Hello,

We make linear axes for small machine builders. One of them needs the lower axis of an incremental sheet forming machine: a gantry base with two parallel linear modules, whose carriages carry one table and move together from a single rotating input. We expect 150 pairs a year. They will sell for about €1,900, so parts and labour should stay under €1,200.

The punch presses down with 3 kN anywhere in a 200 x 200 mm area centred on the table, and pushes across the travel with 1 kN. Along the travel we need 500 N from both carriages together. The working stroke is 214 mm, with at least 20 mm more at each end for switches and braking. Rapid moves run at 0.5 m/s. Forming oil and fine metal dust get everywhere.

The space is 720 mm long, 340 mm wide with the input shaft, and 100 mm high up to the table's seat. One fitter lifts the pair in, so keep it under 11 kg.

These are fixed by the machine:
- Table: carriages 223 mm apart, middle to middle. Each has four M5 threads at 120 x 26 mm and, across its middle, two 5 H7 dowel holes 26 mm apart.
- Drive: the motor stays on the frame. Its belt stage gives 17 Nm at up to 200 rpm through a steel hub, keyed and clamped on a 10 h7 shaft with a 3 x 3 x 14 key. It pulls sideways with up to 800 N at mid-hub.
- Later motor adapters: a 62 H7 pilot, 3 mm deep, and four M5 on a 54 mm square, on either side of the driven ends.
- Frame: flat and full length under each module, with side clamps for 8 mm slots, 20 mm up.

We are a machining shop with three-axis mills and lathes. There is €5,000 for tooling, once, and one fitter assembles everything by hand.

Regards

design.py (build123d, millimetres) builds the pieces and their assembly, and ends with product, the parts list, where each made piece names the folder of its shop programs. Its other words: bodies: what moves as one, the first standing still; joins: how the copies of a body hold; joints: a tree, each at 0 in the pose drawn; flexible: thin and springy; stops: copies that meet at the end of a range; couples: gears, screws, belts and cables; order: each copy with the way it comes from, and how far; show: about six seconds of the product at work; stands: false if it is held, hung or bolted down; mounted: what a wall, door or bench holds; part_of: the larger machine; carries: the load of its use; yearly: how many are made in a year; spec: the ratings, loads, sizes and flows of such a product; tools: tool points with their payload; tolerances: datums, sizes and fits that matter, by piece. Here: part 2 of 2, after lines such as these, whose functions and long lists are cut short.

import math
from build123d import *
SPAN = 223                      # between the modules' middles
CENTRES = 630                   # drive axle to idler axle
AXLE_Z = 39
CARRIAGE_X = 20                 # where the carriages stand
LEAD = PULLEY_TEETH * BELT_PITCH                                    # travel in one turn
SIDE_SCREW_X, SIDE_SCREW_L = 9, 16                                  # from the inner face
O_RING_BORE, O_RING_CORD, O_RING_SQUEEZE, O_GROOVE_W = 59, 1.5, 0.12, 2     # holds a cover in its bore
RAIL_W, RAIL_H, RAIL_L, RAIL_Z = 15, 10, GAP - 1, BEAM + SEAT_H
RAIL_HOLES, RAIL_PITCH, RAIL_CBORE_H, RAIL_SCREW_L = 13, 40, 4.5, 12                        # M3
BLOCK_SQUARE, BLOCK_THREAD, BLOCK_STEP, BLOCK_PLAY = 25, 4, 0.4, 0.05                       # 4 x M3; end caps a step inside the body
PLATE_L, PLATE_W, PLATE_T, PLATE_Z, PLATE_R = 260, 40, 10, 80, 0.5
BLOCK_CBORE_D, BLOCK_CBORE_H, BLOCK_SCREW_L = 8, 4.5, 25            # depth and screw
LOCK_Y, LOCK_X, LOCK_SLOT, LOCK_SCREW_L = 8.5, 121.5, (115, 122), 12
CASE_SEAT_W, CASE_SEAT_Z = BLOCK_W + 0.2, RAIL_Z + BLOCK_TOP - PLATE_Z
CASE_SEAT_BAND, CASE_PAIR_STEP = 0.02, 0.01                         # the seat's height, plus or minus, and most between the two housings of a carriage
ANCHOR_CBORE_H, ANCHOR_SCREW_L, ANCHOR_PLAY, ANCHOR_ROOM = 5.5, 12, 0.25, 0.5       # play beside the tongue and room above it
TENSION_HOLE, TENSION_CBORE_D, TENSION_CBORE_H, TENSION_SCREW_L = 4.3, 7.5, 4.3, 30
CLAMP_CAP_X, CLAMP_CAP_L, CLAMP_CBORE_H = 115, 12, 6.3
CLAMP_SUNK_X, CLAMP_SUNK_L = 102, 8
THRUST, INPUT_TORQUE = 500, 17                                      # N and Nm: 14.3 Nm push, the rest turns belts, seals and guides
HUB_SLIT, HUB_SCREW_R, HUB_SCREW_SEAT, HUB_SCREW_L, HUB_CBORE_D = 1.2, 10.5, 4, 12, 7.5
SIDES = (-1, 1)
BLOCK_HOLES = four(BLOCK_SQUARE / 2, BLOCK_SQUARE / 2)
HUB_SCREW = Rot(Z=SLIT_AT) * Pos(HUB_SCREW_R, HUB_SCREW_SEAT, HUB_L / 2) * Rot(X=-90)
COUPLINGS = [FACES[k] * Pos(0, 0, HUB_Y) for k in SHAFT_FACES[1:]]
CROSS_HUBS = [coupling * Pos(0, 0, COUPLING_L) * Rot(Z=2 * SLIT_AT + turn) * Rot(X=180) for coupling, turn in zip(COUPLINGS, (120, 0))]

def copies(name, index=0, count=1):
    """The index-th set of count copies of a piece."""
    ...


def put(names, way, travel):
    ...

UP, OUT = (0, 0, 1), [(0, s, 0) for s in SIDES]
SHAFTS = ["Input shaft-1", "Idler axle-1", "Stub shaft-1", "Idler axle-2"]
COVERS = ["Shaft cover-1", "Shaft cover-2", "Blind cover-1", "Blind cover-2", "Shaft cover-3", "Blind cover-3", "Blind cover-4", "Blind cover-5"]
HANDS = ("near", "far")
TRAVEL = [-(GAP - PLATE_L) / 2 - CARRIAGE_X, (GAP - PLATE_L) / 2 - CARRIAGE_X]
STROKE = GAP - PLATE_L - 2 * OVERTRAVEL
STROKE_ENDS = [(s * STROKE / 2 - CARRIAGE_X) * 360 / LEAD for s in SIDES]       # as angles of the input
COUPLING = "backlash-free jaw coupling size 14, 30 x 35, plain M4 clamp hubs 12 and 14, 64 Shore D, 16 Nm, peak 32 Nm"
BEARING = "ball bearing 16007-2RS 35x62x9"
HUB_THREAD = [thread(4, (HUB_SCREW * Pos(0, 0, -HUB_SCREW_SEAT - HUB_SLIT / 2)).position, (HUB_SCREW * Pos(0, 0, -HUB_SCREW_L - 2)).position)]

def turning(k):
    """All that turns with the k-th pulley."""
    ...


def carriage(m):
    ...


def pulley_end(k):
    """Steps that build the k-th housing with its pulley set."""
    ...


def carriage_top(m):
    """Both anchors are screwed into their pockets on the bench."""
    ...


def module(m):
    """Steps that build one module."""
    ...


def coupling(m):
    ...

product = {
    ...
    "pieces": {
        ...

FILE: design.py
        "Bearing outer ring": {"bought": BEARING, "material": "bearing steel 100Cr6", "finish": "steel", "grams": 72},
        "Retaining ring": {"bought": "retaining ring (circlip) DIN 472 62x2", "material": "spring steel", "finish": "blackened steel", "flexible": True, "grams": 12},
        "O-ring": {"bought": f"ORING {O_RING_BORE}x{O_RING_CORD}", "material": "rubber NBR"},
        "Pulley key": {"bought": "parallel key DIN 6885 A 5x5x12", "material": "steel C45", "finish": "steel", "grams": 2},
        "Input key": {"bought": "parallel key DIN 6885 A 3x3x14", "material": "steel C45", "finish": "steel", "grams": 1},
        "Module hub": {"bought": COUPLING, "material": "aluminium 6061-T6", "finish": "aluminium", "grams": 24, "threads": HUB_THREAD},
        "Cross hub": {"bought": COUPLING, "material": "aluminium 6061-T6", "finish": "aluminium", "grams": 22, "threads": HUB_THREAD},
        "Spider": {"bought": COUPLING, "material": "TPU", "finish": "#6e1c1c plastic", "grams": 3},
        "Plain washer": {"bought": "ISO7089 M5", "finish": "blackened steel"},
        # All screws go in with medium threadlocker.
        "Rail screw": {"bought": f"ISO4762 M3x{RAIL_SCREW_L}"},
        "Block screw": {"bought": f"ISO4762 M3x{BLOCK_SCREW_L}", "finish": "blackened steel"},
        "Anchor screw": {"bought": f"ISO4762 M5x{ANCHOR_SCREW_L}", "finish": "blackened steel"},
        "Lock screw": {"bought": f"ISO4762 M5x{LOCK_SCREW_L}", "finish": "blackened steel"},
        "Tension screw": {"bought": f"ISO4762 M4x{TENSION_SCREW_L}", "finish": "blackened steel"},
        "Clamp screw": {"bought": f"ISO4762 M3x{CLAMP_CAP_L}"},
        "Hub screw": {"bought": f"ISO4762 M4x{HUB_SCREW_L}", "finish": "blackened steel"},
        "Tongue screw": {"bought": f"ISO10642 M3x{CLAMP_SUNK_L}"},
        "Side screw": {"bought": f"ISO10642 M5x{SIDE_SCREW_L}", "finish": "zinc steel"},
    },
    "bodies": {
        "frame": copies("Profile", 0, 2),
        "drive train": [*turning(0), *turning(2), *coupling(0), *coupling(1), *copies("Hub screw", 0, 4), "Cross shaft-1", "Input key-1"],
        **{f"{hand} idler": turning(2 * m + 1) for m, hand in enumerate(HANDS)},
        **{f"{hand} carriage": carriage(m) for m, hand in enumerate(HANDS)},
    },
    "joins": [
        # A pulley is warmed to 120 C and shrunk on over its key, level with the seat's shoulders, so that it has no play when the torque reverses.
        *[[f"Pulley-{k + 1}", shaft, "press"] for k, shaft in enumerate(SHAFTS)],
        *[[f"Bearing inner ring-{k + 1}", SHAFTS[k // 2], "press"] for k in range(8)],
        *[[f"Retaining ring-{k + 1}", f"Housing-{k // 2 + 1}", "snap"] for k in range(8)],
        *[[f"O-ring-{k + 1}", seat, "press"] for k, cover in enumerate(COVERS) for seat in (cover, f"Housing-{k // 2 + 1}")],
        *[[f"Rail strip-{m + 1}", f"Rail-{m + 1}", "snap"] for m in range(2)],
        *[[f"Module hub-{m + 1}", SHAFTS[2 * m], "clamp"] for m in range(2)],
        *[[f"Cross hub-{m + 1}", "Cross shaft-1", "clamp"] for m in range(2)],
        ["Input key-1", "Input shaft-1", "press"],
    ],
    "joints": [
        {"name": "input", "type": "hinge", "on": "frame", "moves": "drive train", "at": [-CENTRES / 2, 0, AXLE_Z], "axis": [0, 1, 0], "range": [x * 360 / LEAD for x in TRAVEL]},
        *[{"name": f"{hand} idler", "type": "hinge", "on": "frame", "moves": f"{hand} idler", "at": [CENTRES / 2, s * SPAN / 2, AXLE_Z], "axis": [0, 1, 0]} for hand, s in zip(HANDS, SIDES)],
        *[{"name": f"{hand} x", "type": "slide", "on": "frame", "moves": f"{hand} carriage", "at": [CARRIAGE_X, s * SPAN / 2, RAIL_Z + RAIL_H], "axis": [1, 0, 0], "range": TRAVEL} for hand, s in zip(HANDS, SIDES)],
    ],
    # Each belt has an end in either clamp of its carriage: one strand comes off the drive pulley, the other off the idler.
    "couples": [
        *[{"follows": f"{hand} idler", "drive": "input", "between": [f"Pulley-{2 * m + 2}", f"Pulley-{2 * m + 1}"], "belt": f"Belt-{m + 1}"} for m, hand in enumerate(HANDS)],
        *[{"follows": f"{hand} x", "drive": drive, "ratio": LEAD / 360, "between": [f"Clamp plate-{2 * m + e + 1}", f"Pulley-{2 * m + e + 1}"], "belt": f"Belt-{m + 1}"}
          for m, hand in enumerate(HANDS) for e, drive in enumerate(("input", f"{hand} idler"))],
    ],
    # There are no buffers: the machine's limit switches stop the carriages within the overtravel. Past it an end block meets the housing.
    "stops": [{"joint": f"{hand} x", "at": TRAVEL[e], "between": [f"End block-{2 * m + e + 1}", f"Housing-{2 * m + e + 1}"]} for m, hand in enumerate(HANDS) for e in range(2)],
    "order": [
        *[step for k in range(4) for step in pulley_end(k)],
        *[carriage_top(m) for m in range(2)],
        {"group": "near module", "steps": module(0)},
        *module(1),
        put(coupling(1), OUT[0], 40), put(["Cross shaft-1"], OUT[0], 40), put(coupling(0), OUT[0], 40), put(["@near module"], OUT[0], 40),
        *[put([f"Hub screw-{k + 1}"], (at * HUB_SCREW).z_axis.direction, 25) for k, at in enumerate(COUPLINGS + CROSS_HUBS)],
        put(["Input key-1"], UP, 10),
    ],
    # A step between the two housings under a plate would tilt both guide blocks on their rail.
    "tolerances": {"Block housing": {"general": "ISO 2768-mK", "datums": [[0, BLOCK_SQUARE / 2, 0], *[[*BLOCK_HOLES[k], CASE_SEAT_Z / 2] for k in (-1, 0)]],
                                     "features": [{"at": [0, s * BLOCK_SQUARE / 2, CASE_SEAT_Z], "place": CASE_SEAT_BAND} for s in SIDES]}},
    "tools": [{"on": f"Carriage plate-{m + 1}", "at": [CARRIAGE_X, s * SPAN / 2, PLATE_Z + PLATE_T], "payload_kg": 150} for m, s in enumerate(SIDES)],
    "carries": [{"on": copies("Carriage plate", 0, 2), "newtons": 3000}],
    # The axis is sold bare: motor, guards, switches, cables and stop circuit belong to the machine that it goes into.
    "show": [{"move": {"input": STROKE_ENDS[0]}, "seconds": 1.3}, {"move": {"input": STROKE_ENDS[1]}, "seconds": 1.9}, {"move": {"input": -160}, "seconds": 1.6}, {"move": {"input": 0}, "seconds": 1.2}],
    "stands": False, "mounted": copies("Profile", 0, 2),      # clamped to the machine's frame by the side slots
    "spec": {"size": [702, 298, 90], "grams": 9800,
             "work": [{"drive": "input", "by": "motor", "out": f"{hand} x", "travel": STROKE, "newtons": THRUST, "rated": 1000 * INPUT_TORQUE} for hand in HANDS],
             "loads": [{"joint": "input", "newton_metres": INPUT_TORQUE},
                       *[{"on": f"Carriage plate-{m + 1}", "newtons": 500, "way": [0, 1, 0], "at": [CARRIAGE_X, s * SPAN / 2, PLATE_Z + PLATE_T]} for m, s in enumerate(SIDES)]]},
}
